**Kick-off memo: dual-platform automatic screwdriving machine**

Contract assemblers of small hand-held electronics want a benchtop screwdriving machine with two work platforms. One platform screws a board into an open housing, the other closes the back. One operator loads one platform while the other works, and neither may wait for the other. These customers run the machines and pay for the repairs themselves.

**The work**
- The housing is 76 x 132 mm and up to 31 mm high. Screws are 2.5 x 8 pan heads, head 4.4 mm, PH1, seated at 0.35 N m. Some sit in recesses 7 mm wide. They arrive loose.
- Later products need 0.2 to 2 N m, and screws anywhere in a field of 120 x 150 mm on each platform.
- Each platform carries 8 kg.
- Horizontal moves reach 800 mm/s. The bit returns to a taught hole within 0.1 mm.

**The workplace**
- Bench space is 1,200 wide, 850 deep and 850 mm high, cables included. Mass is at most 80 kg.
- Supply is 220 V, 50 Hz, at most 700 W, with shop air at 0.5 to 0.6 MPa.
- An emergency stop takes power off everything that moves. Nothing sinks, and nothing restarts by itself.
- Moving gaps within the operator's reach should be at least 25 mm (ISO 13854). Tell us where a guard is needed.

**Ownership**
- A fixture changes in ten minutes and cannot go on the wrong way round.
- Wearing parts can be bought anywhere. The electrics come out without disturbing the mechanics.

We plan 300 machines a year, at a middle price. We are machine builders with a small machine shop. This volume pays for neither moulds nor casting tools, and fixtures are made to order for each customer.

# The design

**1. What the work asks of the axes**

A table with its fixture weighs about 2.3 kg, so a loaded one moves 10.3 kg. At 3 m/s² that takes 31 N, or about 40 N with friction. A head weighs about 5.9 kg and needs about 26 N. At 800 mm/s a runaway table carries 0.5 x 10.3 x 0.8² = 3.3 J, and a head 1.9 J.

**2. Two heads on a fixed beam, over two moving tables**

- One shared head would make a loaded platform wait, so each station gets its own head, table and screw feeder.
- A gantry moving over fixed tables would carry beam, uprights and both heads, about 23 kg. That takes 69 N before friction, more than one of my motors gives at speed. It would also tie the stations together.

So the beam stands still. Each head moves in x and z, and each table in y. The heads share two rails and run from the middle to 300 mm outward. Their buffers meet at 170 mm between heads. The nearest edges of the two tables are 194 mm apart, so both stations can work their whole tables at once.

**3. Belts across, a screw down**

A 20-tooth pulley of 3 mm pitch moves a belt 60 mm a turn, so 800 mm/s is 800 rpm. A screw of 20 mm lead would need 2,400 rpm, where a stepper has lost most of its torque.

| Axis | Needs | Has |
|---|---|---|
| Y, loaded | 40 N | 60 N at 800 rpm; 1.2 N m / 9.55 mm = 125 N at rest |
| X | 26 N | the same |
| Z, lifting 2 kg at 5 m/s², with rotor and friction | about 40 N | 80 N at 400 mm/s, about 165 N at rest |

- Each strand of the X and Y belts is set to 65 N. The two load the motor shaft with 130 N, which is its full rating, so the tension must be measured. A lower one, with room for error, must be worked out before release: the 40 N that a loaded table needs takes at most 40 N off a strand.
- X runs on two 15 mm profile rails and Y on two of 12 mm. They lie against milled shoulders 1 mm high, which set them straight without a gauge.
- Z has a 12 mm ball screw of 20 mm lead. An angular-contact pair at the top takes the thrust, and the foot is free to slide.
- That lead runs backwards: 19.6 N x 0.020 / 2π x 0.9 = 0.056 N m, more than a dead motor holds. Each ball screw therefore has a power-off brake of 0.5 N m on its top end. On the motor it would hold through the belt, and a torn belt would let the head sink. The brake stands on a bridge over the belt, and the hood reaches up to 698 mm to cover it.
- Polyurethane buffers of 160 N/mm end every X, Y and Z stroke. Two stop a loaded table in 4.5 mm.

**4. A slim nozzle that follows the screw**

Jaws that open round a screw head have no room in a 7 mm recess. A suction tube 6 mm in diameter does, so an ejector on each head holds the screw by vacuum. The mouth is 0.2 mm wider than the screw head, and its cone catches a head lying 0.5 mm aside.

The driver floats 10 mm on a small rail, so Z need not match the thread's pitch. Each of its two springs has 79,000 x 0.9⁴ / (8 x 7.1³ x 22) = 0.82 N/mm. Compressed by 12 mm at rest, the pair presses with 20 N, rising to 36 N. The nozzle floats separately by 8 mm. A fin cuts a light barrier after 1 mm of driver float, and the Z count there shows whether the screw is seated.

The heads cannot move in y, so both feeders stand with their pick-up points on the line of the bits, 276 mm from the middle.

**5. Tables that keep screws out of the drive**

A fixed cover lies over each belt and its rails. The saddle reaches out under the cover's skirts, and two risers carry the table above it. The cover clears the saddle by 2.5 mm. An estimate gives 1.9 mm of sag under a 200 N hand, still to be tested.

Fixtures sit on two 6 mm dowels, 40 mm to one side of the middle and 50 mm to the other, so they fit one way only. Four M5 screws hold them. Fixture and nest plates are acetal, which is kind to housings. A bought toggle clamp holds the work.

**6. Electrics in a drawer**

The motor, logic and feeder supplies, the drives and the contactors sit on one tray, fixed to the rear panel. The two screwdriver supplies hang outside, on the uprights. The frame's leads end in 16 coded plugs behind two hatches. Unplug these and the air tubes, undo four panel screws, and the drawer slides out.

Leads rise through the hollow uprights into the beam. A drag chain of 17 links takes them to each head. The vacuum tube and depth sensor's lead cross the Z joint in loops held by clips.

Each contact of the stop button drops its own contactor, and the two are in series. Drives, feeders, screwdrivers and valves go dead, and the brakes fall in. Only the reset button draws the contactors in again.

**7. How it is made, at 300 a year**

- **Side profiles, uprights, beam, beam cover, Y covers:** 6063-T6 extrusions. Simple dies pay, and the sections bring screw ports, slots and cable ways with them. They are sawn and drilled, and the beam's rail seats and motor slots are milled.
- **Deck plates:** 7.94 mm 6061-T6, laser-cut, then milled at the rail seats.
- **Carriages, saddles, slides, bearing seats:** milled 6061-T6, mostly flat shapes with holes from few sides.
- **Cross bars, stops:** sawn and drilled 6061-T6 bar.
- **Console, panels, hoods, chain brackets:** laser-cut and folded DC01 steel, painted. Console and hoods are welded from four pieces each.
- **Nozzles:** turned stainless steel, with a 420 tip where the screws rub.
- **Bought:** rails, ball screws, motors, brakes, belts, screwdrivers, feeders, clamps, chains, supplies and controls.

**8. Order of assembly**

1. Screw side profiles, cross bars, deck plates and front bulkhead together.
2. Fit Y rails, stops, motors, belts and saddles. Tension the belts, then fit covers, tables and fixtures.
3. Stand the uprights on the base and the beam on them. Fit X rails, drives, carriages and stops, then close the beam.
4. Build each Z unit on the bench and hang it on its carriage. Add float, hood and screwdriver.
5. Fit chains, driver supplies and console. Slide in the wired drawer and plug in the leads.
6. Mount the feeders and teach the points.

**9. Check against the brief**

None of the changes that this section asks for before release is in the model yet: it still lacks the guards, and still has my own springs.

| Target | Verdict |
|---|---|
| Independent platforms | Met over both whole tables |
| Housing 31 mm high | Met: the nozzle's mouth rises 49 mm above it, and a screw takes 8 mm of that |
| Field 120 x 150 mm | Met in travel over the whole table, 142 x 170 mm; each fixture's clamp must stay clear of its screws |
| 8 kg, 800 mm/s | Met by calculation: 40 N of 60 N |
| Return within 0.1 mm | To be tested, also after homing, which the doors may ask for at each loading |
| 0.2 to 2 N m | Within the driver's range; its clamp's grip at 2 N m to be tested. Feeder and tip suit 2.5 mm screws only; those for larger ones must still be chosen and drawn |
| Bench space | Met without the guards: about 1,020 x 760 x 760 mm over the machine's own leads; 90 mm of depth remain for the mains plug and its cable. The guards must fit within the bench space too |
| 80 kg | **Missed** by estimate once guarded: 72 kg without the guards leaves 8 kg for them. Front, back, sides, top and middle screen round 0.9 x 0.7 x 0.6 m take 3.0 m², and in 3 mm polycarbonate, at 3.6 kg/m², weigh 11 kg before any frame. The machine must shed the excess before it is released, first from the two deck plates, about 10 kg together |
| 700 W | To be measured: 615 W of supplies at 88 % efficiency would draw 699 W |
| Air at 0.5 to 0.6 MPa | Within the regulator's range, 0.05 to 0.85 MPa; the vacuum's hold on a screw at 0.5 MPa to be tested |
| Stop, no sinking, no restart | Provided for; to be tested. The Z brakes sit on the ball screws, so they hold the heads of a dead machine even if a belt is torn; this is to be tested with the belt off. **Missed** at work: a belt that tears there still lets its head sink until the stop is pressed. Before release each ball screw must get a rotation sensor that drops the brake when screw and motor disagree |
| 25 mm gaps | **Missed**: a fixture passes the feeder shelf at 4 mm, which needs the guards named below |
| Fixture change in 10 minutes | One-way fit met; time to be tested |
| Wearing parts bought anywhere | Met for belts, guides, bearings and bits; **missed** for nozzle tips, float springs and the ball screws' machined ends. Before release catalogue springs must replace mine, their forces worked out anew. Will you stock the tips and ball screws as spares? |
| Removable electrics | Met: the drawer comes out to the rear |
| Middle price | Not costed; parts, dies and labour must be priced for 300 a year |

**Trade-offs I accept**

- The machine is open. Before release each platform must get an interlocked door that stops its own station alone and through which its feeder can be filled, and fixed screens everywhere else, also between the platforms, where the heads' travel must then end short of the screen. That splits the stop circuit, and a station may have to home after each loading.
- The steppers have no encoders. Lost steps show only at the next homing. How often to home must be settled before release.
- A new Z belt goes on over the end of the ball screw, so the brake and its bridge must come off first. Nothing then holds that head, and it must be propped up before the brake is loosened. The prop isn't in the model yet and must come with each machine.
- With this fixture, the last 185 mm of table travel do no work.
- Block wipers and the seals of the idler bearings are the only seals on the guides and bearings.

design.py (build123d, millimetres) builds the pieces and their assembly, and ends with product, the parts list, where each made piece names the folder of its shop programs. Its other words: bodies: what moves as one, the first standing still; joins: how the copies of a body hold; joints: a tree, each at 0 in the pose drawn; stops: copies that meet at the end of a range; loops: pins that close a linkage; couples: gears, screws, belts and cables; springs: their two ends; cables: drawn only; order: each copy with the way it comes from, and how far; show: about six seconds of the product at work; carries: the load of its use; yearly: how many are made in a year; spec: the ratings, loads, sizes and flows of such a product; drives: what moves each axis; tools: tool points with their payload. Part 1 of 5:

FILE: design.py
"""Benchtop screwdriving robot: two X-Z heads on one beam, two Y tables, two screw feeders."""

import math
from collections import defaultdict, namedtuple
from contextlib import contextmanager

from build123d import *


def grid(across, along, u=0, v=0):
    """The corners of a rectangle about (u, v); two spots if one side is 0."""
    return sorted({(u + i * across / 2, v + j * along / 2) for i in (-1, 1) for j in (-1, 1)})


def about(size, middle=0):
    return (middle - size / 2, middle + size / 2)


# ---------------------------------------------------------------- standards and stock
PITCH = {3: 0.5, 4: 0.7, 5: 0.8, 6: 1, 8: 1.25, 12: 1.5}  # M12 x 1.5 is the cable gland thread of EN 60423
CLEAR = {3: 3.4, 4: 4.5, 5: 5.5, 6: 6.6, 8: 9}  # ISO 273
COUNTERBORE = {3: 6.2, 4: 8, 5: 9.5, 6: 11}
CAP_HEAD = {3: 5.5, 4: 7, 5: 8.5, 6: 10}  # ISO 4762
KEY = {3: 2.5, 4: 3, 5: 4, 6: 5}
SUNK_HEAD = 2.24  # ISO 10642, times the thread
LEAD_IN = 0.4
BEVEL, BEVEL_ANGLE = 2, 30  # guides what is laid in by hand
BEVEL_H = BEVEL / math.tan(math.radians(BEVEL_ANGLE))
PIN_D, PIN_L, PIN_PRESS, PIN_SLIP, PIN_DEPTH = 3, 8, 2.98, 3.02, 5  # ISO 2338 in reamed holes
COVER_T, PANEL_T, TRAY_T, MOTOR_PLATE_T, DECK_T = 1.21, 1.52, 3.04, 6.35, 7.94  # stock sheet gauges
BEND_R, TRAY_BEND_R = 1.6, 4
PLATE = 8
FOAM_T, FOAM_FITTED = 3, 2  # pads of cellular rubber, squeezed by a third
CLINCH_HOLE = 5.4  # self-clinching nut M4

# ---------------------------------------------------------------- axes; station 1 is on the left
SIDE = {1: -1, 2: 1}
X_TRAVEL, Y_TRAVEL, Z_TRAVEL = 300, 400, 100
HEAD_X = {1: -199, 2: 202}
TABLE_Y, TABLE_HOME = {1: 294, 2: 304}, 65  # at home the whole fixture stands 35 in front of the bit
SHELF_Z, SHELF_HOME = {1: 418, 2: 403}, 428  # top of the driver shelf
BIT_Y = 190
DRIVER_FLOAT, NOZZLE_FLOAT = 10, 8

# ---------------------------------------------------------------- base
BASE_W, BASE_L, DECK_Z = 800, 670, 125
SIDE_W, SIDE_H, SIDE_WALL, SIDE_WEB = 30, 107, 4, 8
SIDE_X, INNER_X = (BASE_W - SIDE_W) / 2, BASE_W / 2 - SIDE_W
SLOT_W, SLOT_LIP, SLOT_ROOM, SLOT_DEPTH = 7, 2.5, 13, 9  # room under the lips
SIDE_PORTS = (-SLOT_DEPTH - SIDE_WEB / 2, SIDE_WEB / 2 - SIDE_H)
SOLE_Z = DECK_Z - SIDE_H
TRAY_Z = SOLE_Z + TRAY_T
FOOT_D, FOOT_H, FOOT_Y = 30, SOLE_Z - TRAY_T, (55, 615)
TRAY_LIP, LIP_SCREWS, RUNNER_LEDGE, RUNNER_SCREW_Y = 26, [(x, 18) for x in (-350, 0, 350)], 16, (24, 235, 485, 646)
BAR_W, BAR_H, BAR_Y, BAR_SCREW_Z = 15, 35, (110, 330, 545), (-25, -37)
BAR_WAYS, BAR_WAY_Z = (262, 335), DECK_Z - DECK_T - BAR_H / 2  # the frame's leads pass the bars here, above the drawer
SEAM = 0.4
AIR_PORT = (20, 590)
GROMMET_D, GROMMET_Z, FEEDER_LEAD_Y, SIGNAL_LEAD_Y, SUPPLY_LEAD_Y, AIR_LEAD_Y = 10, -48, 190, 352, 385, 510
REGULATOR_Y, REGULATOR_Z, REGULATOR_SCREWS = 583, -48, grid(54, 0, 0, 14)
LOOM_Y, LOOM_HOLE, BEAM_HOLE, LOOM_WINDOW, LOOM_Z, BUSH_WALL = 435, 21, 24, 36, -44, 0.7  # cable way from the base into each upright
PANEL_SCREWS = [(s * SIDE_X, z) for s in (-1, 1) for z in SIDE_PORTS]
PANEL_Z = -55
BULKHEAD_WINDOWS = ((-275, 50), (-120, 70), (15, 110), (210, 80), (328, 32))  # middle, width
INLET_X, INLET, INLET_SCREWS = -60, (48, 28), grid(0, 38)  # IEC 60320 C14 module
FAN_X, FAN_Z, FAN, FAN_SCREWS = 60, -49, (60, 15), grid(50, 50)
PENDANT_X, PENDANT, PENDANT_SCREWS = 130, (28, 12), grid(38, 0)
HATCH_X, HATCH_Z, HATCH, HATCH_COVER, HATCH_SCREWS = 275, -51, (176, 54), (236, 64), grid(220, 0)
VENT_PITCH, VENT_COUNT, VENT = 8, 20, (44, 4)
GLAND_D, FRAME_EARTH = 12, (610, -35)

# ---------------------------------------------------------------- console, from the deck's front edge
NOSE, NOSE_TOP, NOSE_BOTTOM, PLINTH, SLOPE = -70, -39, -75, -55, 40
SLOPE_RUN = -NOSE_TOP / math.tan(math.radians(SLOPE))
CONSOLE_W = BASE_W - 2 * PANEL_T
CONSOLE_PATH = [(0, 0), (NOSE + SLOPE_RUN, 0), (NOSE, NOSE_TOP), (NOSE, NOSE_BOTTOM), (PLINTH + PANEL_T, NOSE_BOTTOM)]
PLINTH_PATH = [(PLINTH, NOSE_BOTTOM), (PLINTH, FOOT_H - DECK_Z), (0, FOOT_H - DECK_Z)]
SLOPE_FACE = Pos(0, NOSE + SLOPE_RUN / 2, NOSE_TOP / 2) * Rot(SLOPE, 0, 0)
BUTTON_D, BUTTON_X = 19, (-140, -100, -25, 15, 55, 185, 235)
STOP_D, STOP_X = 22, 338
KEYPAD_X, KEYPAD, KEYPAD_FACE, KEYPAD_BACK, KEYPAD_STUDS = -275, (150, 54), (134, 48), (110, 36), grid(124, 28)
DISPLAY, DISPLAY_AT, KEY_SIZE = (32, 22), (-28, 7), (13, 10)
KEYS = [(x, y) for x in (-56, 6, 23, 40, 57) for y in (15, 0)] + [(x, -16) for x in (-56, -40, -24, -8, 15, 49)]
BULKHEAD_W, BULKHEAD_EAR, CONSOLE_SCREWS = CONSOLE_W - 0.6, 21, grid(0, 64, -13, PANEL_Z)
BULKHEAD_PATH = [(-BULKHEAD_W / 2, BULKHEAD_EAR), (-BULKHEAD_W / 2, 0), (BULKHEAD_W / 2, 0), (BULKHEAD_W / 2, BULKHEAD_EAR)]

# ---------------------------------------------------------------- guides and belt drives; heights from the face under the belt
Guide = namedtuple("Guide", "rail_w rail_h pitch seat block_w block_l top skirt holes thread")
MGN15 = Guide(15, 10, 40, 5.5, 32, 42, 16, 4, grid(20, 25), 4)  # MGN15C
MGN12 = Guide(12, 8, 25, 3.5, 27, 35, 13, 3, grid(15, 20), 3.5)  # MGN12C
SHOULDER = 1  # the rail seats are milled this deep, and each rail is pushed against the wall that is left
MOTOR_W, MOTOR_PILOT, MOTOR_HOLES = 56.4, 38.1, 47.14  # NEMA 23
Shaft = namedtuple("Shaft", "d length flat hub")
AXIS_SHAFT, Z_SHAFT = Shaft(8, 25, 3.5, 16), Shaft(6.35, 21, 2.7, 14)
MOTOR_L, Z_MOTOR_L, BRAKE_D, BRAKE_L = 56, 41, 46, 28
PILOT_SLOT, SLACK, PULL = 38.3, 5, 1  # a belt goes over the flanges with 3 of slack
TEETH, TOOTH_PITCH, PULLEY_D, FLANGE_D = 20, 3, 18.34, 22  # HTD 3M
BELT, BELT_T, FLANGES, HUB_BOTTOM, SET_SCREW_Z, IDLER_H = (2, 17), 1.3, (0.8, 18.2), -4.2, -1.7, 18.5
BELT_IN, BELT_OUT = PULLEY_D / 2, PULLEY_D / 2 + BELT_T
GRIP_FACE = BELT_IN + 0.2  # squeezes the back of the belt by 15 %, so its teeth have no play
GRIP_L, GRIP_T, ANCHOR_BACK, ANCHOR_HEEL = 19, 5, 14, 18
GRIP_TOP = {"X": 32.5, "Y": 25}  # on X the key reaches the screws over the upper rail
GRIP_SCREWS = {axis: grid(10, 0, 0, top - 4) for axis, top in GRIP_TOP.items()}
SENSOR, SENSOR_V, BUSH_HOLE = (24, 8, 8), -1.5, 12.5
BUFFER_D, BUFFER_H = 10, 13  # 160 N/mm: one stops a head at full speed (1.9 J) in 4.9 of give, and two a loaded table in 4.5

# ---------------------------------------------------------------- Y units
TABLE_X = 168
Y_IDLER, Y_MOTOR = 40, 610  # belt 1200-3M-15
Y_RAIL_FRONT, Y_RAIL_L, Y_GAUGE, DECK_SCREW_GAUGE = 50, 515, 72, 110
Y_MIDDLE = Y_RAIL_FRONT + Y_RAIL_L / 2
Y_SEAT = (MGN12.rail_w + 2, Y_RAIL_L + 10)
STOP_BLOCK, STOP_BLOCK_SCREWS, Y_STOP_GAUGE, Y_BUFFER_Z, Y_OVERRUN = (22, 16, 24), grid(13, 0), 80, 18.5, 2
Y_SENSOR, Y_SENSOR_LEAD = 176, 198
TENSIONER, TENSIONER_BOSS, TENSIONER_SCREWS = (54, (-20, 10), 12), 12, grid(40, 0, 0, -10)
Y_COVER_W, Y_COVER_H, Y_COVER_SPAN, Y_COVER_WALL, BEAD, Y_COVER_HOLES = 120, 30, (14, 648), 2.5, 7, grid(0, 40, -50, 174)
SKIRT_T, SKIRT_H = 3.5, 20  # 200 N on the middle of the cover sags it 1.9 of the 2.5 over the saddle
END_FOOT, END_FOOT_SCREWS = 22, grid(88, 0, 0, -9.5)
END_PATH = [(-END_FOOT, 0), (0, 0), (0, Y_COVER_H)]
SADDLE_W, SADDLE_L, SADDLE_T, SADDLE_CROWN, SADDLE_TUNNEL, SADDLE_SINK = 141, 100, 13, 101, (28, 7), 4
SADDLE_Z, SADDLE_WEB, SADDLE_WING = MGN12.top - SHOULDER, (110, 8), (-10, -4)  # the wings reach out under the cover's skirts
Y_BLOCKS = grid(Y_GAUGE, 60)
SADDLE_SCREWS = [(x + v, y + u) for x, y in Y_BLOCKS for u, v in MGN12.holes]
EAR_L, EAR_GAP, EAR_REACH, EAR_BOTTOM, EAR_SCREWS = 7, 3, 30, 14, grid(7, 0, 22.5, 19.5)
TABLE, TABLE_Z, TABLE_AHEAD = (142, 170), 178, 45  # the table's middle lies ahead of the saddle's
Y_STOPS = grid(Y_STOP_GAUGE, Y_TRAVEL + SADDLE_L + 2 * (Y_OVERRUN + BUFFER_H) + STOP_BLOCK[1], 0, TABLE_HOME + TABLE_AHEAD + Y_TRAVEL / 2)
RISER_X, RISER_FOOT_PITCH, RISER_TOP_PITCH = (SADDLE_W - PLATE) / 2 - 1, 64, 150
RISER_H = TABLE_Z - DECK_Z - SADDLE_Z - SADDLE_WING[1]
WING_SCREWS, TABLE_SCREWS = grid(2 * RISER_X, RISER_FOOT_PITCH), grid(2 * RISER_X, RISER_TOP_PITCH)
TABLE_GRID = [(x, y) for x in (-54, -18, 18, 54) for y in (-60, -20, 20, 60)]
FIXTURE_SCREWS, KEY_HOLE = grid(72, 120, 18), 11.5  # two are reached through the nest plate
DOWEL_D, DOWEL_L, DOWELS, DOWEL_SLOT = 6, 14, [(0, -40), (0, 50)], 1.5  # the fixture fits one way only, and a slot lets it grow
DOWEL_PRESS, DOWEL_SLIP = 5.98, 6.03  # reamed

# ---------------------------------------------------------------- fixtures; +x is toward the middle of the machine
FIXTURE, FIXTURE_X = (160, 180), 8
NEST, NEST_X, LEG_D, LEG_H, LEGS = (110, 176), -15, 14, {1: 30, 2: 23}, grid(88, 156)
WORK, WORK_TOP, WORK_PLAY = (76, 132), 56, 0.3
LOCATOR, LOCATOR_PITCH = (40, 14, 15), 20
LOCATOR_PLACES = [Rot(0, 0, turn) * Pos(x, -(across + WORK_PLAY + LOCATOR[1]) / 2)
                  for turns, xs, across in (((0, 180), (0,), WORK[1]), ((90, 270), about(80), WORK[0])) for turn in turns for x in xs]
LOCATOR_SCREWS = [tuple((at * Pos(x, 0)).position)[:2] for at in LOCATOR_PLACES for x in about(LOCATOR_PITCH)]
POST, POST_AT, POST_SCREW_PITCH = (38, 38, 51), (67, -16), 22
CLAMP_SCREWS, CLAMP_BASE, CLAMP_SHEET, CLAMP_PLAY, CLAMP_STRIP, RIVET_D = grid(20, 22), (30, 30, 2), 1.5, 0.1, 6, 3
ARM_PIN, HANDLE_PIN, LINK_PIN = (7, 14), (-5, 6.5), (-5, 14)  # x, z from the clamp's sole
HANDLE_L, PAST_CENTRE, CLAMP_OPEN, CLAMP_LEAN = 21.5, 3, 68, 45
HANDLE = Pos(HANDLE_PIN[0], 0, HANDLE_PIN[1]) * Rot(0, -PAST_CENTRE, 0)
KNEE = HANDLE * Pos(0, 0, HANDLE_L) * Rot(0, -CLAMP_LEAN, 0)
KNEE_PIN = (KNEE.position.X, KNEE.position.Z)
PRESS_BAR, PRESS_BAR_X, PRESS_BAR_SCREWS = (100, 22, 10), -75, grid(10, 0, 38)

# ---------------------------------------------------------------- gantry; beam depths from the face under the belt, forward
UPRIGHT_D, UPRIGHT_Y, UPRIGHT_WALL, UPRIGHT_PORTS, PORT_BOSS, UPRIGHT_GROOVE = 100, 410, 3, (-42, -8, 8, 42), 11, 32
BEAM_Z, BEAM_H, BEAM_Y = 450, 80, 403
UPRIGHT_H = BEAM_Z - BEAM_H / 2 - DECK_Z
BEAM_L = BASE_W - 2 * PLATE
BEAM_FRONT, BEAM_BACK, BEAM_SEAT, BEAM_WEB, BEAM_WALL, BEAM_GROOVE, BEAM_BOSS = 53, -67, 15, 6, 3, 29, 9
BEAM_PORTS = [(s * (BEAM_H - BEAM_BOSS) / 2, w) for s in (-1, 1) for w in (4, BEAM_BACK + BEAM_BOSS / 2)]
BEAM_BOLTS = [BEAM_Y - UPRIGHT_Y - port for port in UPRIGHT_PORTS[2:]]
END_BOLT, END_BOLT_SINK, END_BLOCK = BEAM_Y - UPRIGHT_Y - UPRIGHT_PORTS[0], 24, 24
FASCIA_T, FASCIA_LIP, FASCIA_LINES, FASCIA_SCREW_PITCH = 2, 10, (-27, -9, 9, 27), 38
FASCIA_SCREWS = grid(BASE_W - 10, FASCIA_SCREW_PITCH)
X_IDLER, X_MOTOR = 11.5, 362.5  # belt 762-3M-15
X_RAIL_L, X_GAUGE, X_SENSOR, X_SENSOR_LEAD = 654, 44, 324, 302
CARRIAGE_W, CARRIAGE_T, CARRIAGE_GAP, CARRIAGE_REACH = 54, 10, 82, 30
CARRIAGE_SEAT = BEAM_SEAT + MGN15.top
CARRIAGE_SCREWS = [(u, s * X_GAUGE / 2 + v) for s in (-1, 1) for u, v in MGN15.holes]
HEAD_SCREWS, X_ANCHOR_SCREWS = grid(46, CARRIAGE_GAP + CARRIAGE_T), (0, 9)
OUTER_SPACER, INNER_SPACER = 35, 45  # a buffer meets the beam end 1 past the travel, and the other head's at 170 between the heads
CENTRE_STOP, CENTRE_STOP_W, CENTRE_STOP_PITCH = (27, 12, 24), 4.5, 15  # just behind the beam's slot, not in it, so each head runs to the middle
DOG_W, DOG_SCREWS = 16, grid(0, 7.5, (CARRIAGE_GAP + CARRIAGE_T) / 2, 8)
SUPPLY, SUPPLY_Z = (36, 60, 130), {1: 346, 2: 330}
STRAP_H, STRAP_Z, STRAP_SCREWS = 54, {1: 317, 2: 287}, grid(84, 30)
STRAP_PATH = [(-49, 0), (-SUPPLY[1] / 2, 0), *[(y, SUPPLY[0] + FOAM_FITTED) for y in about(SUPPLY[1])], (SUPPLY[1] / 2, 0), (49, 0)]
CHAIN_W, CHAIN_H, CHAIN_PITCH, CHAIN_SIDE, CHAIN_WALL, CHAIN_PIN, CHAIN_LIMIT, CHAIN_Y = 28, 16, 20, 3, 2, 4, 30, 435
CHAIN_BENDS = (0, 0, 0, 12, 23, 23, 23, 23, 20, 18, 15, 11, 8, 4, 0, 0, 0)  # at each pin, from the beam to the head
CHAIN_HEADINGS = [math.radians(sum(CHAIN_BENDS[:k + 1])) for k in range(len(CHAIN_BENDS))]
CHAIN_SEAT_Z = BEAM_Z + BEAM_H / 2 + CHAIN_PITCH * sum(map(math.sin, CHAIN_HEADINGS))
CHAIN_HEAD_X, CHAIN_SCREWS, CHAIN_HOLE_X, CHAIN_SOLE = 42, grid(0, 12, 12.4), 226, 0.8
CHAIN_START = {n: x + SIDE[n] * (CHAIN_HEAD_X + CHAIN_PITCH * sum(map(math.cos, CHAIN_HEADINGS))) for n, x in HEAD_X.items()}
COIL_X, COIL_Y, COIL_R, SUPPLY_SOCKET, FEEDER_LOOP_X = 338, 442, (46, 31), -16, 508
LEAD_ARCH = {1: ((68, 235, 750), (110, 305, 722)), 2: ((50, 232, 740), (78, 305, 716))}  # outward, y, z
BEAM_LANE, LOOP_X = BEAM_Z - BEAM_H / 2 + BEAM_WALL + 4.3, 33.5

# ---------------------------------------------------------------- heads
HEAD_W, HEAD_FRONT, HEAD_REAR, HEAD_TOP, HEAD_BOTTOM, HEAD_MOUTH, HEAD_STEP = 80, 220, 410, 698, 392, 441, 553
HOOD_R, HOOD_LEG = 3, 13
HOOD_PATH = [(-HEAD_W / 2, HOOD_LEG), (-HEAD_W / 2, 0), (HEAD_W / 2, 0), (HEAD_W / 2, HOOD_LEG)]
CAP_PATH = [(HEAD_REAR - HEAD_FRONT, CHAIN_SEAT_Z - 4 - HEAD_TOP), (HEAD_REAR - HEAD_FRONT, 0), (0, 0)]
HEAD_VENT, HEAD_VENT_Y, HEAD_VENT_Z = (32, 5), 379, (593, 607, 621, 635)
BACK_W, BACK_T, BACK_TOP = HEAD_W - 2 * COVER_T, 10, 626
BACK_REAR = BEAM_Y - CARRIAGE_SEAT - CARRIAGE_REACH
BACK_Y = BACK_REAR - BACK_T
HOOD_SCREW_Z, EJECTOR_Y, EJECTOR_Z, EJECTOR_SPIGOT, SILENCER_X = (420, 543), 321, 620, 14, -19
Z_RAIL_L, Z_RAIL_Z, Z_BLOCK_PITCH, Z_SENSOR, HEAD_LEAD_HOLES = 200, 502.5, 44, (21.5, 578.5), grid(56, 0, 0, 566)
NUT_BLOCK, NUT_Z, NUT_BLOCK_SCREWS = (50, 32, 30), 124.5, grid(40, 20)  # middle above the driver shelf
Z_CARRIAGE_L, Z_BUFFER = 73, (0, 18)  # a buffer on each bearing seat meets the carriage 1 past the travel, 6.5 before a guide block would
SCREW_Y = BACK_Y - MGN15.top - PLATE - NUT_BLOCK[1] / 2
SCREW_D, SCREW_LEAD, JOURNAL_D, NUT_D, NUT_FLANGE = 12, 20, 8, 24, (40, 30, 10)  # ball screw 1220
NUT_BORE, NUT_SCREWS = 24.05, grid(32 * math.cos(math.radians(30)), 16)
TOP_BEARING, FOOT_BEARING = (12.5, 22, 7), (10.6, 16, 5)  # 708 and 688: inner ring, outside, width
TOP_BORE, FOOT_BORE = TOP_BEARING[1], FOOT_BEARING[1] - 0.01  # H7 under the retainer, and N7
SEAT_W, SEAT_NOSE, SEAT_SCREW_PITCH = 36, 14.5, 24
FOOT_PLAY, CLIP = 0.3, (6, 12, 0.7)  # each way, for warmth and tolerances; DIN 6799: groove, outside, thickness
PAIR_PROUD = 0.2  # the bearing pair stands above its seat, so the retainer nips it
TOP_SEAT, FOOT_SEAT, RETAINER_SCREWS, LOCKNUT_H = (603, 620), (392, 402), grid(27, 18), 6.5
Z_MOTOR_Y, MOTOR_PLATE_W, MOTOR_PLATE_REAR, MOTOR_PLATE_PITCH = SCREW_Y + 84, 66, 32, 36  # belt 228-3M-15
BRAKE_SPACER_H, BRAKE_SPACERS, BRAKE_SCREWS = 20, grid(56, 39, 0, 64.5), grid(36, 0)  # from the axis of the ball screw
BRAKE_Z, BRAKE_HUB = BACK_TOP + 2 * MOTOR_PLATE_T + BRAKE_SPACER_H, 7  # the brake stands on a bridge over the belt, and its hub rises above it
BRAKE_SET_Z = BRAKE_L + BRAKE_HUB / 2
BRACKET_W, BRACKET_SCREWS, BRACKET_WINDOW = 77, grid(40, 0, 0, -12), (about(69), (7, 22))
BRACKET_SHELF, BRACKET_RELIEF = (CHAIN_HEAD_X + 4, CHAIN_HEAD_X + 20), 5  # the shelf ends short of the chain's last pin
JUNCTION, JUNCTION_AT, JUNCTION_SCREWS = (12, 40, 18), (31, 30), grid(0, 30)
LEAD_SLANT, AIR_OVER = 14, 9  # behind the head the leads slant forward, out of the drag chain's way, the air line over the cable
P_CLIP_W, P_CLIP_T, P_CLIP_REACH = 8, 1, 12
P_CLIP_SCREWS = grid(2 * (LOOP_X - P_CLIP_REACH), 0)
BACK_CLIP_Z, SLIDE_CLIP_Z, LOOP_Z = 520, 100, 405  # each service loop hangs from a clip on the back plate and one on the slide, above its shelf
BRACKET_PATH = [(CHAIN_Y + CHAIN_W / 2 + 2 - BACK_REAR, CHAIN_SEAT_Z - HEAD_STEP), (HEAD_REAR - BACK_REAR, CHAIN_SEAT_Z - HEAD_STEP), (HEAD_REAR - BACK_REAR, PANEL_T), (0, PANEL_T), (0, -20)]

# ---------------------------------------------------------------- floating driver mount; heights from the top of the driver shelf
SLIDE_W, SLIDE_T, SLIDE_BOTTOM = 50, 12, -38
SLIDE_Y = SCREW_Y - NUT_BLOCK[1] / 2 - SLIDE_T
FLOAT_RAIL_L, FLOAT_Y, FLOAT_PLATE = 90, SLIDE_Y - MGN12.top, (60, 12, 42)
FLOAT_SINK, DATUM = 3, (2.5, 2)  # float plate and nozzle carrier lie with a shoulder against the same side of their blocks
SPRING_SEAT = SLIDE_BOTTOM + FLOAT_RAIL_L
NOZZLE_BLOCK_Z, DRIVER_BLOCK_Z = SLIDE_BOTTOM + MGN12.block_l / 2, FLOAT_PLATE[2] - MGN12.block_l / 2
STOP_PLATE_W, STOP_SCREW_PITCH = 30, 18
DEPTH_SENSOR, FORK, FORK_SLOT, FORK_FOOT, FORK_SCREWS = (21.5, 30), (13, 6, 12), 5, (22, 2), grid(0, 16)
FIN, FIN_TRIP = (2, 7, 12), 1  # the fin cuts the light from this much float on, so the Z count there gives the screw's height
SHELF_W, SHELF_T, SHELF_NOSE, SHELF_NOTCH, SHELF_SCREW_PITCH, SHELF_PIN_PITCH = 60, 18, 26, (34, 12), 52, 41
PILLAR_D, PILLAR_PITCH, PILLAR_Y, SPRING_BLOCK, SPRING_BLOCK_PITCH = 5, 44, 233, (56, 38, 12), 28
Spring = namedtuple("Spring", "outer wire coils fitted free")
THRUST_SPRING, NOZZLE_SPRING, SPRING_POCKETS = Spring(8, 0.9, 22, SPRING_SEAT, 64), Spring(5, 0.5, 24, 26, 39), (5.3, 4, 14)
CLAMP_RING, CLAMP_RING_SCREWS, SLIT, PINCH_Y, PINCH_EAR = (56, (-18, 24)), grid(44, 0, 0, -10), 2.4, 19.5, (10, 14)
DRIVER_NOSE_D, DRIVER_WAY, DRIVER_CORE_D, DRIVER_CORE_TOP, DRIVER_TURN = 24, 24.05, 28, 130, {1: 0, 2: 90}
DRIVER_ROWS = [(24, 16, 16), (48, 16.5, 16.5), (72, 16.5, 16.5), (96, 18, 17.5), (120, 20.5, 18), (140, 20, 18), (154, 16.5, 15.5), (161, 12, 12)]  # height, half sizes
GRIP_FLUTES, SHELL_SCREWS = (28, 76), grid(10, 0, 0, 143)
TORQUE_RING_Z = PLATE + 1.5  # the driver slides in its clamp to set the bit against the mouth
DRIVER_TOP, BOOT_H, CHUCK_BOTTOM, FERRITE_Z = 168, 56, -41, 268
CARRIER_TOP, CARRIER_BOTTOM, CARRIER_T, CARRIER_BACK = -NOZZLE_FLOAT, -34, 7, 9
ARM_LEG, ARM_FOOT, ARM_SCREWS, ARM_PINS = (20, 28), 6, [(0, 24)], grid(13, 0, 0, 24)
NOZZLE_D, NOZZLE_TOP, NOZZLE_L, NOZZLE_SPIGOT, NOZZLE_SCREWS, NOZZLE_PORT = 20, -63, 20, (9, 2), grid(14, 0), -5.5
PORT_FLAT = 9  # the fitting's gasket seals on it
BIT_WAY, SEAL_SEAT, TIP_THREAD = 4.5, (6.5, 1.9), (8, 1, 10)  # O-ring 4 x 1.5; M8 x 1
Screw = namedtuple("Screw", "d length pitch head head_h pilot")
WORK_SCREW = Screw(2.5, 8, 1.12, 4.4, 1.8, 2)  # thread-forming pan head WN 1412, seated at 0.35 N m
TIP_STUD, TIP_CONE, TIP_L, TUBE_D, TUBE_BORE = 7, 6, 33, 6, 3.5
MOUTH, MOUTH_CONE = (WORK_SCREW.head + 0.2, 1.5), 0.45  # the cone catches a head that lies 0.5 aside
BIT_D, BIT_NECK, BIT_L, BIT_STEP, BIT_ENTRY = 4, 3, 100, -73, 1.2  # it enters the recess of a screw that sits in the mouth
BIT_TIP = NOZZLE_TOP - NOZZLE_L - TIP_L + MOUTH[1] - BIT_ENTRY
BIT_TOP = BIT_TIP + BIT_L

# ---------------------------------------------------------------- feeders; +x is toward the middle of the machine
FEEDER, FEEDER_X, FEEDER_Z, FEEDER_STEP, FEEDER_WALL = (186, 125, 138), 350, 177, (22, 73), 1.5
FEEDER_LID, FEEDER_TAB, FEEDER_SWITCH, FEEDER_COUNTER = (-51, -2), (-38, -16), (-68, 32), (30, 106)
FEEDER_SCREWS = [(-72, 131), (11, 131), (16, 79), (45, 66), (87, 35), (54, 16), (-71, 15), (-87, 29)]
DISC_X, DISC_R, DRUM_AT, DRUM_D = 60, 15, (-70, 85), 84
DISC_T, DISC_NOTCH, TRACK_W, TRACK_SINK = 3, 1.4, WORK_SCREW.d + 0.2, 6.5  # the screws hang by their heads, with 9.5 free under them
FEEDER_SHELF, FEEDER_SHELF_T, FEEDER_PLAY = ((-104, 106), (-72, 85)), 10, 0.2
FEEDER_STOP, FEEDER_STOP_Y, FEEDER_STOP_PITCH = (12, 64, 8), 12, 30
FEEDER_STOP_X = (FEEDER[0] + FEEDER_PLAY + FEEDER_STOP[0]) / 2
STAND_L, STAND_Y, STAND_PITCH, STAND_SINK = 60, 245, 40, 5.2
STAND_TONGUE, STAND_PINS = (SLOT_W - 0.1, 6, 1.5), grid(0, 48, 10)  # it slides in the slot to bring the pick-up point under the bit
CORNER, CORNER_WALL, CORNER_H, CORNER_SCREW = 14, 8, 12, (8, -4)

# ---------------------------------------------------------------- electrics on the tray: size, places, screw holes
Unit = namedtuple("Unit", "size at screws")
DRIVE = Unit((76, 118, 34), [(x, 255) for x in (-290, -180, -70, 70, 180, 290)], grid(86, 0))
CONTROLLER = Unit((180, 110, 30), [(-130, 75)], grid(190, 80))
CONTACTOR = Unit((45, 58, 52), [(10, 597), (85, 597)], grid(55, 0))  # in series, one for each channel of the stop button
VALVE = Unit((18, 64, 30), grid(692, 0, 0, 592), grid(0, 76))
TERMINALS = Unit((90, 34, 20), [(-85, 588)], grid(100, 0))
MOTOR_SUPPLY = Unit((215, 115, 30), [(-150, 445)], grid(150, 50))
SMALL_SUPPLY = Unit((99, 97, 30), [(100, 445), (215, 445)], grid(55, 0))
STRIP = Unit((136, 34, 20), grid(516, 0, 0, 643), grid(146, 0))  # behind each hatch: here the frame's leads plug into the drawer
SOCKETS = {name: 16 * k - 56 for k, name in enumerate(("console", "Y home", "Y motor", "driver", "feeder", "X", "head", "mains"))}  # outward
PLUG, PLUG_Y, PLUG_NOSE = (12, 18, 14), 5, (10, 16, 8)
BOARD = Unit((140, 90, 1.6), [(130, 80)], grid(130, 80))
BOARD_PLUGS = {**{name: (14 * k - 26, 36) for k, name in enumerate(("brake 1", "brake 2", "valve 1", "valve 2", "fan"))},
               "contactors": (-46, 36), "supply": (50, 36), "stop": (-46, -36), "controller": (-6, -36)}
LEDGE, AISLES, WIRE_Z = (10, 6), (162, 350, 535), (47, 51, 55)  # the drawer's wiring lies between the units, 3 or more under the Y motors
SPACER_H, EARTH_STUD, PANEL_EARTH_X, TAG_T, WASHER_T = 10, (-125, 620), -135, 1, 0.5
TRAY_PATH = [(2, TRAY_LIP), (2, 0), (BASE_L, 0), (BASE_L, TRAY_LIP)]


# ================================================================ features that many pieces share
WAYS = {"+x": (1, 0, 0), "-x": (-1, 0, 0), "+y": (0, 1, 0), "-y": (0, -1, 0), "+z": (0, 0, 1), "-z": (0, 0, -1)}
TURNS = {"+x": Rot(0, 90, 0), "-x": Rot(0, -90, 0), "+y": Rot(-90, 0, 0), "-y": Rot(90, 0, 0), "+z": Rot(0, 0, 0), "-z": Rot(180, 0, 0)}
CENTRE = [(0, 0)]


def point(axis, level, spot):
    """A spot gives the two other coordinates, in the order x, y, z."""
    xyz = list(spot)
    xyz.insert("xyz".index(axis[-1]), level)
    return tuple(xyz)


def shifted(spots, u=0, v=0):
    return [(a + u, b + v) for a, b in spots]


def swapped(spots):
    return [(b, a) for a, b in spots]


def block(xs, ys, zs, mode=Mode.ADD):
    with Locations((sum(xs) / 2, sum(ys) / 2, sum(zs) / 2)):
        Box(abs(xs[1] - xs[0]), abs(ys[1] - ys[0]), abs(zs[1] - zs[0]), mode=mode)


def rod(axis, d, span, spots=CENTRE, mode=Mode.ADD):
    with Locations([Pos(point(axis, sum(span) / 2, spot)) * TURNS["+" + axis] for spot in spots]):
        Cylinder(d / 2, abs(span[1] - span[0]), mode=mode)


def holes(axis, d, span, spots=CENTRE):
    rod(axis, d, span, spots, Mode.SUBTRACT)


def counterbores(face, level, thread, sink, depth, spots):
    with Locations([Pos(point(face, level, spot)) * TURNS[face] for spot in spots]):
        CounterBoreHole(CLEAR[thread] / 2, COUNTERBORE[thread] / 2, sink, depth)


def countersinks(face, level, thread, depth, spots):
    with Locations([Pos(point(face, level, spot)) * TURNS[face] for spot in spots]):
        CounterSinkHole(CLEAR[thread] / 2, SUNK_HEAD * thread / 2, depth, 90)


def seat(face, level, d, depth, spots=CENTRE):
    """A bore with a lead-in chamfer."""
    with Locations([Pos(point(face, level, spot)) * TURNS[face] for spot in spots]):
        CounterSinkHole(d / 2, d / 2 + LEAD_IN, depth, 90)


def outline(corners, plane=Plane.XY):
    """A sketch through corners (u, v) or (u, v, radius)."""
    if sum(a[0] * b[1] - b[0] * a[1] for a, b in zip(corners, corners[1:] + corners[:1])) < 0:
        corners = corners[::-1]
    with BuildSketch(plane) as sketch:
        Polygon(*[c[:2] for c in corners], align=None)
        for u, v, radius in (c for c in corners if len(c) == 3):
            fillet(sketch.vertices().sort_by_distance((u, v, 0))[0], radius)
    return sketch.sketch


def both_sides(corners):
    """The corners of one half, and their mirror image in u."""
    return corners + [(-c[0], *c[1:]) for c in reversed(corners)]


def pad(us, vs, radius, plane=Plane.XY):
    with BuildSketch(plane) as sketch:
        with Locations((sum(us) / 2, sum(vs) / 2)):
            RectangleRounded(us[1] - us[0], vs[1] - vs[0], radius)
    return sketch.sketch


def hexagon(flats, level=0):
    with BuildSketch(Plane.XY.offset(level)) as sketch:
        RegularPolygon(flats / 2, 6, major_radius=False)
    return sketch.sketch


def folded(path, t, radius=BEND_R):
    """The section of a bent sheet in y and z; the metal lies left of the path."""
    ways = [(Vector(b) - Vector(a)).normalized() for a, b in zip(path, path[1:])]
    near, far = [], []
    for corner, before, after in zip(path, ways[:1] + ways, ways + ways[-1:]):
        across = Vector(corner) + Vector(0, 0, t).cross(before + after) / (1 + before.dot(after))
        turn = before.cross(after).Z
        radii = ((), ()) if abs(turn) < 1e-6 else ((radius + t,), (radius,)) if turn > 0 else ((radius,), (radius + t,))
        near.append((*corner, *radii[0]))
        far.append((across.X, across.Y, *radii[1]))
    return outline(near + far[::-1], Plane.YZ)


def belt_slots(d, spots, turn):
    """Slots for a motor whose belt is tight at those spots; turn is the way in which it is drawn tighter."""
    with Locations([Pos(*spot) * Rot(0, 0, turn) * Pos((PULL - SLACK) / 2, 0) for spot in spots]):
        SlotCenterToCenter(SLACK + PULL, d)


def bevel(length):
    """The wedge that a lead-in takes off an edge along x, from a piece that lies under z = 0 and before y = 0."""
    with BuildPart(mode=Mode.PRIVATE) as wedge:
        extrude(outline([(0, 0), (-BEVEL, 0), (0, -BEVEL_H)], Plane.YZ), length / 2, both=True)
    return wedge.part


def rail_holes(guide, length):
    count = int((length - 12) // guide.pitch)
    return [(k - count / 2) * guide.pitch for k in range(count + 1)]


def unit_screws(*units):
    return [spot for unit in units for at in unit.at for spot in shifted(unit.screws, *at)]


TRAY_NUTS = unit_screws(DRIVE, CONTROLLER, CONTACTOR, VALVE, TERMINALS, STRIP)
HATCH_NUTS = [spot for x in about(2 * HATCH_X) for spot in shifted(HATCH_SCREWS, x, HATCH_Z)]
DECK_SCREWS = [spot for y in BAR_Y for spot in grid(DECK_SCREW_GAUGE, 0, 0, y)]
Y_RAIL_SCREWS = [(x, Y_MIDDLE + y) for x in about(Y_GAUGE) for y in rail_holes(MGN12, Y_RAIL_L)]
X_RAIL_SCREWS = [(u, v) for v in about(X_GAUGE) for u in rail_holes(MGN15, X_RAIL_L)]
Z_RAIL_SCREWS = [(0, Z_RAIL_Z + z) for z in rail_holes(MGN15, Z_RAIL_L)]
FLOAT_RAIL_SCREWS = [(0, SLIDE_BOTTOM + FLOAT_RAIL_L / 2 + z) for z in rail_holes(MGN12, FLOAT_RAIL_L)]
Z_BLOCK_SCREWS = [(v, z + u) for z in about(Z_BLOCK_PITCH) for u, v in MGN15.holes]
CORNER_PLACES = [Pos(x, y) * Rot(0, 0, turn) for (x, y), turn in zip(grid(FEEDER[0] + FEEDER_PLAY, FEEDER[1] + FEEDER_PLAY), (0, -90, 90, 180))]
CORNER_SCREWS = [tuple((at * Pos(*spot)).position)[:2] for at in CORNER_PLACES for spot in (CORNER_SCREW, CORNER_SCREW[::-1])]


# ================================================================ base
def side_section():
    with BuildSketch(Plane.XZ) as section:
        add(outline(both_sides([(SIDE_W / 2, -SIDE_H, 1), (SIDE_W / 2, 0, 1), (SLOT_W / 2, 0), (SLOT_W / 2, -SLOT_LIP), (SLOT_ROOM / 2, -SLOT_LIP), (SLOT_ROOM / 2, -SLOT_DEPTH)])))
        add(pad(about(SIDE_W - 2 * SIDE_WALL), (SIDE_WEB - SIDE_H, -SLOT_DEPTH - SIDE_WEB), 0.5), mode=Mode.SUBTRACT)
    return section.sketch


def side_profile(regulator):
    """The right-hand profile, from the middle of its top at the front end."""
    inner, outer, roof = (-SIDE_W / 2, 0), (0, SIDE_W / 2), -SLOT_DEPTH - SIDE_WEB
    sole = (-SIDE_H, SIDE_WEB - SIDE_H)
    bolts = [(0, UPRIGHT_Y + port) for port in UPRIGHT_PORTS]
    with BuildPart() as part:
        extrude(side_section(), -BASE_L)
        for end in ((0, 14), (BASE_L - 14, BASE_L)):
            holes("y", 4, end, [(0, z) for z in SIDE_PORTS])
        bar_screws = [(y, z) for y in BAR_Y for z in BAR_SCREW_Z]
        holes("x", CLEAR[5], inner, bar_screws)
        holes("x", COUNTERBORE[5], outer, bar_screws)
        holes("z", CLEAR[6], (roof, 0), bolts)
        holes("z", COUNTERBORE[6], sole, bolts)
        holes("z", 8, sole, [(0, y) for y in FOOT_Y])
        holes("z", 4, sole, [(0, y) for y in RUNNER_SCREW_Y])
        holes("z", LOOM_HOLE, (roof, 0), [(0, LOOM_Y)])
        holes("x", LOOM_WINDOW, inner, [(LOOM_Y, LOOM_Z)])
        holes("x", GROMMET_D, about(SIDE_W), [(y, GROMMET_Z) for y in (FEEDER_LEAD_Y, SIGNAL_LEAD_Y)])
        holes("x", GLAND_D, outer, [(SUPPLY_LEAD_Y, GROMMET_Z)])
        holes("x", BUSH_HOLE, inner, [(SUPPLY_LEAD_Y, GROMMET_Z)])
        holes("x", 4, inner, [FRAME_EARTH])
        if regulator:
            holes("x", GROMMET_D, about(SIDE_W), [(AIR_LEAD_Y, GROMMET_Z)])
            holes("x", 4, outer, shifted(REGULATOR_SCREWS, REGULATOR_Y, REGULATOR_Z))
    return part.part


def make_right_side_profile():
    return side_profile(regulator=False)


def make_left_side_profile():
    with BuildPart() as part:
        mirror(side_profile(regulator=True), Plane.YZ)
    return part.part


def make_cross_bar():
    with BuildPart() as part:
        with BuildSketch(Plane.YZ):
            Rectangle(BAR_W, BAR_H, align=(Align.CENTER, Align.MAX))
        extrude(amount=INNER_X, both=True)
        for s in (-1, 1):
            holes("x", 5, (s * INNER_X, s * (INNER_X - 16)), [(0, z + DECK_T) for z in BAR_SCREW_Z])
            holes("z", 5, (-13, 0), grid(DECK_SCREW_GAUGE, 0, s * TABLE_X))
            holes("y", LOOM_HOLE, about(BAR_W), [(s * x, -BAR_H / 2) for x in BAR_WAYS])
    return part.part


def deck_plate():
    """The right-hand half of the deck, from the front end of its Y axis."""
    through = (-DECK_T, 0)
    with BuildPart() as part:
        with BuildSketch():
            with Locations((SEAM / 2 - TABLE_X, 0)):
                Rectangle(INNER_X - SEAM, BASE_L, align=Align.MIN)
            with Locations((0, Y_IDLER)):
                SlotCenterToCenter(2 * SLACK, TENSIONER_BOSS + 0.4, rotation=90, mode=Mode.SUBTRACT)
            with Locations(shifted(TENSIONER_SCREWS, 0, Y_IDLER)):
                SlotCenterToCenter(2 * SLACK, CLEAR[5] + 0.1, rotation=90, mode=Mode.SUBTRACT)
        extrude(amount=-DECK_T)
        with BuildSketch():
            with Locations(grid(Y_GAUGE + Y_SEAT[0] - MGN12.rail_w, 0, 0, Y_MIDDLE)):
                RectangleRounded(*Y_SEAT, 4.5)
        extrude(amount=-SHOULDER, mode=Mode.SUBTRACT)
        holes("z", PILOT_SLOT, through, [(0, Y_MOTOR)])
        holes("z", CLEAR[4], through, grid(MOTOR_HOLES, MOTOR_HOLES, 0, Y_MOTOR))
        countersinks("+z", 0, 5, DECK_T, DECK_SCREWS)
        feet = [(x, end + s * y) for end, s in zip(Y_COVER_SPAN, (1, -1)) for x, y in END_FOOT_SCREWS]
        holes("z", 3, through, Y_RAIL_SCREWS + feet + [(0, Y_SENSOR)])
        holes("z", 4, through, [spot for at in Y_STOPS for spot in shifted(STOP_BLOCK_SCREWS, *at)])
        holes("z", BUSH_HOLE, through, [(0, Y_SENSOR_LEAD)])
        holes("z", 8, through, [(AIR_PORT[0] - TABLE_X, AIR_PORT[1])])
    return part.part


def make_right_deck_plate():
    return deck_plate()


def make_left_deck_plate():
    with BuildPart() as part:
        mirror(deck_plate(), Plane.YZ)
    return part.part


def make_tray_runner():
    """Lies under a side profile; the tray slides on what stands in."""
    with BuildPart() as part:
        extrude(pad((-SIDE_W / 2 - RUNNER_LEDGE, SIDE_W / 2), about(BASE_L - 2, BASE_L / 2), 2), TRAY_T / 2, both=True)
        holes("z", CLEAR[8], about(TRAY_T), [(0, y) for y in FOOT_Y])
        holes("z", CLEAR[4], about(TRAY_T), [(0, y) for y in RUNNER_SCREW_Y])
    return part.part


def make_tray():
    """With the rear panel it is a drawer that holds all the electrics."""
    with BuildPart() as part:
        extrude(folded(TRAY_PATH, TRAY_T, TRAY_BEND_R), INNER_X - 1, both=True)
        through = (0, TRAY_T)
        holes("z", CLEAR[4], through, unit_screws(MOTOR_SUPPLY, SMALL_SUPPLY))
        holes("z", CLINCH_HOLE, through, TRAY_NUTS + [EARTH_STUD])
        holes("y", CLINCH_HOLE, (BASE_L - TRAY_T, BASE_L), LIP_SCREWS)
        holes("z", 3, through, unit_screws(BOARD))
    return part.part


def make_bulkhead():
    """Lies on its back, with x up from the deck. Its two ears carry the console."""
    turned = lambda spots: [(z, -x) for x, z in spots]
    with BuildPart() as part:
        extrude(Pos(PANEL_Z, 0) * folded(BULKHEAD_PATH, PANEL_T), -PANEL_Z - 2, both=True)
        for x, width in BULKHEAD_WINDOWS:
            extrude(pad(about(44, PANEL_Z), about(width, -x), 8), PANEL_T, mode=Mode.SUBTRACT)
        holes("z", CLEAR[4], (0, PANEL_T), turned(PANEL_SCREWS + grid(2 * TABLE_X, 0, 0, -DECK_T - TENSIONER[2] / 2)))
        holes("y", CLINCH_HOLE, about(BULKHEAD_W), turned(CONSOLE_SCREWS))
    return part.part


def make_rear_panel():
    with BuildPart() as part:
        with BuildSketch():
            add(pad(about(BASE_W), (FOOT_H - DECK_Z, 0), 2))
            with Locations((INLET_X, PANEL_Z)):
                RectangleRounded(INLET[0] + 0.6, INLET[1] + 0.6, 1, mode=Mode.SUBTRACT)
            with Locations((PENDANT_X, PANEL_Z)):
                RectangleRounded(PENDANT[0] + 0.6, PENDANT[1] + 0.6, 1, mode=Mode.SUBTRACT)
            with Locations(grid(2 * HATCH_X, 0, 0, HATCH_Z)):
                RectangleRounded(*HATCH, 6, mode=Mode.SUBTRACT)
            with Locations((FAN_X, FAN_Z)), GridLocations(VENT_PITCH, 0, 5, 1):
                SlotOverall(*VENT, rotation=90, mode=Mode.SUBTRACT)
        extrude(amount=PANEL_T)
        holes("z", CLEAR[4], (0, PANEL_T), PANEL_SCREWS + shifted(FAN_SCREWS, FAN_X, FAN_Z) + [(PANEL_EARTH_X, PANEL_Z)] + shifted(LIP_SCREWS, 0, -SIDE_H))
        holes("z", CLEAR[3], (0, PANEL_T), shifted(INLET_SCREWS, INLET_X, PANEL_Z) + shifted(PENDANT_SCREWS, PENDANT_X, PANEL_Z))
        holes("z", CLINCH_HOLE, (0, PANEL_T), HATCH_NUTS)
    return part.part


def make_hatch_cover():
    with BuildPart() as part:
        with BuildSketch():
            RectangleRounded(*HATCH_COVER, 4)
            with GridLocations(VENT_PITCH, 0, VENT_COUNT, 1):
                SlotOverall(*VENT, rotation=90, mode=Mode.SUBTRACT)
        extrude(amount=PANEL_T)
        holes("z", CLEAR[4], (0, PANEL_T), HATCH_SCREWS)
    return part.part


def make_console():
    with BuildPart() as part:
        extrude(folded(CONSOLE_PATH, PANEL_T), CONSOLE_W / 2, both=True)
        with BuildSketch(Plane(SLOPE_FACE)):
            with Locations([(x, 0) for x in BUTTON_X]):
                Circle(BUTTON_D / 2 + 0.15)
            with Locations((STOP_X, 0)):
                Circle(STOP_D / 2 + 0.15)  # IEC 60947-5-1, 22.3
            with Locations((KEYPAD_X, 0)):
                RectangleRounded(KEYPAD_BACK[0] + 1, KEYPAD_BACK[1] + 1, 1)
                with Locations(KEYPAD_STUDS):
                    Circle(CLEAR[3] / 2)
        extrude(amount=-PANEL_T, mode=Mode.SUBTRACT)
    return part.part


def make_plinth():
    with BuildPart() as part:
        extrude(folded(PLINTH_PATH, PANEL_T), CONSOLE_W / 2, both=True)
    return part.part

def make_console_cheek():
    r = BEND_R + PANEL_T
    with BuildPart() as part:
        extrude(outline([CONSOLE_PATH[0], *[(*c, r) for c in CONSOLE_PATH[1:4]], PLINTH_PATH[0], (*PLINTH_PATH[1], r), PLINTH_PATH[2]]), PANEL_T)
        holes("z", CLEAR[4] + 0.3, (0, PANEL_T), CONSOLE_SCREWS)
    return part.part


# ================================================================ Y units and fixtures
def make_belt_tensioner():
    """Slides under the deck; its boss carries the idler."""
    width, length, t = TENSIONER
    with BuildPart() as part:
        extrude(pad(about(width), length, 3), -t)
        rod("z", TENSIONER_BOSS, (0, DECK_T))
        holes("z", 5, (-t, DECK_T))
        holes("z", 5, (-t, 0), TENSIONER_SCREWS)
        holes("y", 4, (length[0], length[0] + 14), [(0, -t / 2)])
    return part.part


def belt_grip(axis):
    """The toothed jaw that draws the belt against its anchor."""
    with BuildPart() as part:
        block(about(GRIP_L), (-GRIP_T, 0), (BELT[0], GRIP_TOP[axis]))
        with BuildSketch(Plane.XZ):
            with GridLocations(TOOTH_PITCH, 0, 6, 1):
                SlotOverall(2 * ANCHOR_HEEL + 1, 2, rotation=90)
        extrude(amount=1.2, mode=Mode.SUBTRACT)
        holes("y", 3, (-GRIP_T, 0), GRIP_SCREWS[axis])
    return part.part


def make_x_belt_grip():
    return belt_grip("X")


def make_y_belt_grip():
    return belt_grip("Y")


def anchor_jaw(head):
    return outline([(GRIP_FACE, ANCHOR_HEEL), (BELT_OUT, ANCHOR_HEEL), (BELT_OUT, BELT[0]), (ANCHOR_BACK, BELT[0]), *head], Plane.YZ.offset(GRIP_L / 2))


def make_y_belt_anchor():
    ear, top = (-GRIP_L / 2 - EAR_GAP - EAR_L, -GRIP_L / 2 - EAR_GAP), GRIP_TOP["Y"]
    with BuildPart() as part:
        extrude(anchor_jaw([(ANCHOR_BACK, top), (GRIP_FACE, top)]), -GRIP_L - EAR_GAP - EAR_L)
        block(ear, (ANCHOR_BACK, EAR_REACH), (EAR_BOTTOM, top))
        countersinks("+y", ANCHOR_BACK, 3, 6, GRIP_SCREWS["Y"])
        holes("x", CLEAR[3], ear, EAR_SCREWS)
    return part.part


def make_x_belt_anchor():
    top, chin = CARRIAGE_SEAT + CARRIAGE_T, GRIP_TOP["X"] + 0.3
    with BuildPart() as part:
        extrude(anchor_jaw([(ANCHOR_BACK, top), (-5, top), (-5, chin), (GRIP_FACE, chin)]), -GRIP_L)
        countersinks("+y", ANCHOR_BACK, 3, 6, GRIP_SCREWS["X"])
        holes("x", CLEAR[3], about(GRIP_L), [(v, top - CARRIAGE_T / 2) for v in X_ANCHOR_SCREWS])
    return part.part


def make_saddle():
    tunnel, crown, web, wing = SADDLE_TUNNEL[0] / 2, SADDLE_CROWN / 2, SADDLE_WEB[0] / 2, SADDLE_W / 2
    low, high = SADDLE_WING
    half = [(tunnel, SADDLE_TUNNEL[1]), (tunnel, 0), (crown, 0), (crown, low), (wing, low), (wing, high), (web, high), (web, SADDLE_WEB[1]), (crown, SADDLE_WEB[1]), (crown, SADDLE_T)]
    with BuildPart() as part:
        extrude(outline(both_sides(half), Plane.XZ), SADDLE_L / 2, both=True)
        counterbores("+z", SADDLE_T, 3, SADDLE_SINK, SADDLE_T, SADDLE_SCREWS)
        countersinks("-z", low, 4, high - low, WING_SCREWS)
        holes("y", 3, (SADDLE_L / 2 - 9, SADDLE_L / 2), [(-v, w - SADDLE_Z) for v, w in EAR_SCREWS])
    return part.part


def make_stop_block():
    """Its buffer looks toward +y."""
    width, length, height = STOP_BLOCK
    with BuildPart() as part:
        block(about(width), about(length), (0, height))
        holes("z", CLEAR[4], (0, height), STOP_BLOCK_SCREWS)
        holes("y", 4, (length / 2 - 10, length / 2), [(0, Y_BUFFER_Z)])
    return part.part


def make_table_riser():
    with BuildPart() as part:
        block(about(PLATE), about(TABLE[1]), (0, RISER_H))
        holes("z", 4, (0, 13), grid(0, RISER_FOOT_PITCH, 0, TABLE_AHEAD))
        holes("z", 4, (RISER_H - 13, RISER_H), grid(0, RISER_TOP_PITCH))
    return part.part


def make_table():
    with BuildPart() as part:
        with BuildSketch():
            RectangleRounded(*TABLE, 1.5)
        extrude(amount=PLATE)
        countersinks("+z", PLATE, 4, PLATE, TABLE_SCREWS)
        holes("z", 5, (0, PLATE), TABLE_GRID)
        seat("+z", PLATE, DOWEL_PRESS, PLATE, DOWELS)  # press fit for ISO 2338 pins
    return part.part


def y_cover_section():
    w = Y_COVER_W / 2
    return outline(both_sides([(w - BEAD, -Y_COVER_WALL, 1), (w - BEAD, -BEAD, 1), (w - SKIRT_T, -BEAD, 1),
                               (w - SKIRT_T, -SKIRT_H, 1), (w, -SKIRT_H, 1), (w, 0, 1.5)]), Plane.XZ)


def make_y_cover():
    length = Y_COVER_SPAN[1] - Y_COVER_SPAN[0]
    with BuildPart() as part:
        extrude(y_cover_section(), -length)
        for span in ((0, 10), (length - 10, length)):
            holes("y", 3, span, grid(Y_COVER_W - BEAD, 0, 0, -BEAD / 2))
        holes("z", CLEAR[3], (-Y_COVER_WALL, 0), Y_COVER_HOLES)
    return part.part


def make_y_cover_end():
    with BuildPart() as part:
        extrude(folded(END_PATH, PANEL_T), Y_COVER_W / 2, both=True)
        fillet(part.edges().filter_by(Axis.Y).group_by(Axis.Z)[-1], 1.5)
        holes("y", CLEAR[3], (-PANEL_T, 0), grid(Y_COVER_W - BEAD, 0, 0, Y_COVER_H - BEAD / 2))
        holes("z", CLEAR[3], (0, PANEL_T), END_FOOT_SCREWS)
    return part.part


def make_fixture_plate():
    with BuildPart() as part:
        extrude(pad(about(FIXTURE[0], FIXTURE_X), about(FIXTURE[1]), 3), PLATE)
        countersinks("+z", PLATE, 5, PLATE, FIXTURE_SCREWS)
        countersinks("-z", 0, 4, PLATE, shifted(LEGS, NEST_X) + grid(0, POST_SCREW_PITCH, *POST_AT))
        seat("-z", 0, DOWEL_SLIP, PLATE, DOWELS[:1])
        with BuildSketch():
            with Locations(DOWELS[1]):
                SlotCenterToCenter(DOWEL_SLOT, DOWEL_D + 0.05, rotation=90)
        extrude(amount=PLATE, mode=Mode.SUBTRACT)
    return part.part


def nest_leg(height):
    with BuildPart() as part:
        rod("z", LEG_D, (0, height))
        chamfer(part.edges().filter_by(GeomType.CIRCLE), 0.5)
        holes("z", 4, (0, height))
    return part.part


def make_long_nest_leg():
    return nest_leg(LEG_H[1])


def make_short_nest_leg():
    return nest_leg(LEG_H[2])


def make_nest_plate():
    with BuildPart() as part:
        with BuildSketch():
            RectangleRounded(*NEST, 6)
        extrude(amount=PLATE)
        countersinks("+z", PLATE, 4, PLATE, LEGS)
        holes("z", 3, (0, PLATE), LOCATOR_SCREWS)
        holes("z", KEY_HOLE, (0, PLATE), shifted(FIXTURE_SCREWS[:2], -NEST_X))
    return part.part


def make_locator():
    with BuildPart() as part:
        with BuildSketch():
            RectangleRounded(*LOCATOR[:2], 2)
        extrude(amount=LOCATOR[2])
        counterbores("+z", LOCATOR[2], 3, 6, LOCATOR[2], grid(LOCATOR_PITCH, 0))
        with Locations((0, LOCATOR[1] / 2, LOCATOR[2])):
            add(bevel(LOCATOR[0]), mode=Mode.SUBTRACT)
    return part.part


def make_clamp_post():
    with BuildPart() as part:
        with BuildSketch():
            RectangleRounded(*POST[:2], 3)
        extrude(amount=POST[2])
        holes("z", 4, (0, 16), grid(0, POST_SCREW_PITCH))
        holes("z", 3, (POST[2] - 13, POST[2]), CLAMP_SCREWS)
    return part.part


def make_press_bar():
    with BuildPart() as part:
        block(about(PRESS_BAR[0]), about(PRESS_BAR[1]), (0, PRESS_BAR[2]))
        holes("z", 3, (0, PRESS_BAR[2]), PRESS_BAR_SCREWS)
    return part.part


# ================================================================ gantry
def upright_section():
    ports = [(0, y) for y in UPRIGHT_PORTS]
    with BuildSketch() as section:
        RectangleRounded(SIDE_W, UPRIGHT_D, 2)
        RectangleRounded(SIDE_W - 2 * UPRIGHT_WALL, UPRIGHT_D - 2 * UPRIGHT_WALL, 1, mode=Mode.SUBTRACT)
        with Locations(ports[1:3]):
            Rectangle(SIDE_W - UPRIGHT_WALL, UPRIGHT_WALL)
        with Locations(grid(0, UPRIGHT_D - 10)):
            Rectangle(PORT_BOSS, 6)
        with Locations(ports):
            Circle(PORT_BOSS / 2)
            Circle(2.5, mode=Mode.SUBTRACT)
        with Locations(grid(SIDE_W, 2 * UPRIGHT_GROOVE)):
            Rectangle(2, 4, mode=Mode.SUBTRACT)
    return section.sketch


def make_upright():
    with BuildPart() as part:
        extrude(upright_section(), UPRIGHT_H)
        for span in ((0, 18), (UPRIGHT_H - 18, UPRIGHT_H)):
            holes("z", 6, span, [(0, y) for y in UPRIGHT_PORTS])
        straps = {spot for z in STRAP_Z.values() for spot in shifted(STRAP_SCREWS, 0, z - DECK_Z)}
        holes("x", 3, (SIDE_W / 2 - UPRIGHT_WALL, SIDE_W / 2), sorted(straps))
    return part.part


def beam_section():
    """As extruded, with stock on the rail seats."""
    h, groove, boss = BEAM_H / 2, BEAM_GROOVE / 2, BEAM_H / 2 - BEAM_BOSS
    room = [(boss, BEAM_BACK + BEAM_WALL, 1), (boss, BEAM_BACK + BEAM_BOSS, 2), (h - BEAM_WALL, BEAM_BACK + BEAM_BOSS, 1), (h - BEAM_WALL, -BEAM_WEB, 1)]
    with BuildSketch(Plane.YZ) as section:
        add(outline(both_sides([(h, BEAM_BACK, 2), (h, BEAM_SEAT + SHOULDER, 1), (groove, BEAM_SEAT + SHOULDER), (groove, 0, 0.5)])))
        add(outline(both_sides(room)), mode=Mode.SUBTRACT)
        for span in ((groove + BEAM_WALL, boss), (-boss, -groove - BEAM_WALL)):
            add(pad(span, (0, BEAM_SEAT - BEAM_WEB), 1), mode=Mode.SUBTRACT)
    return section.sketch
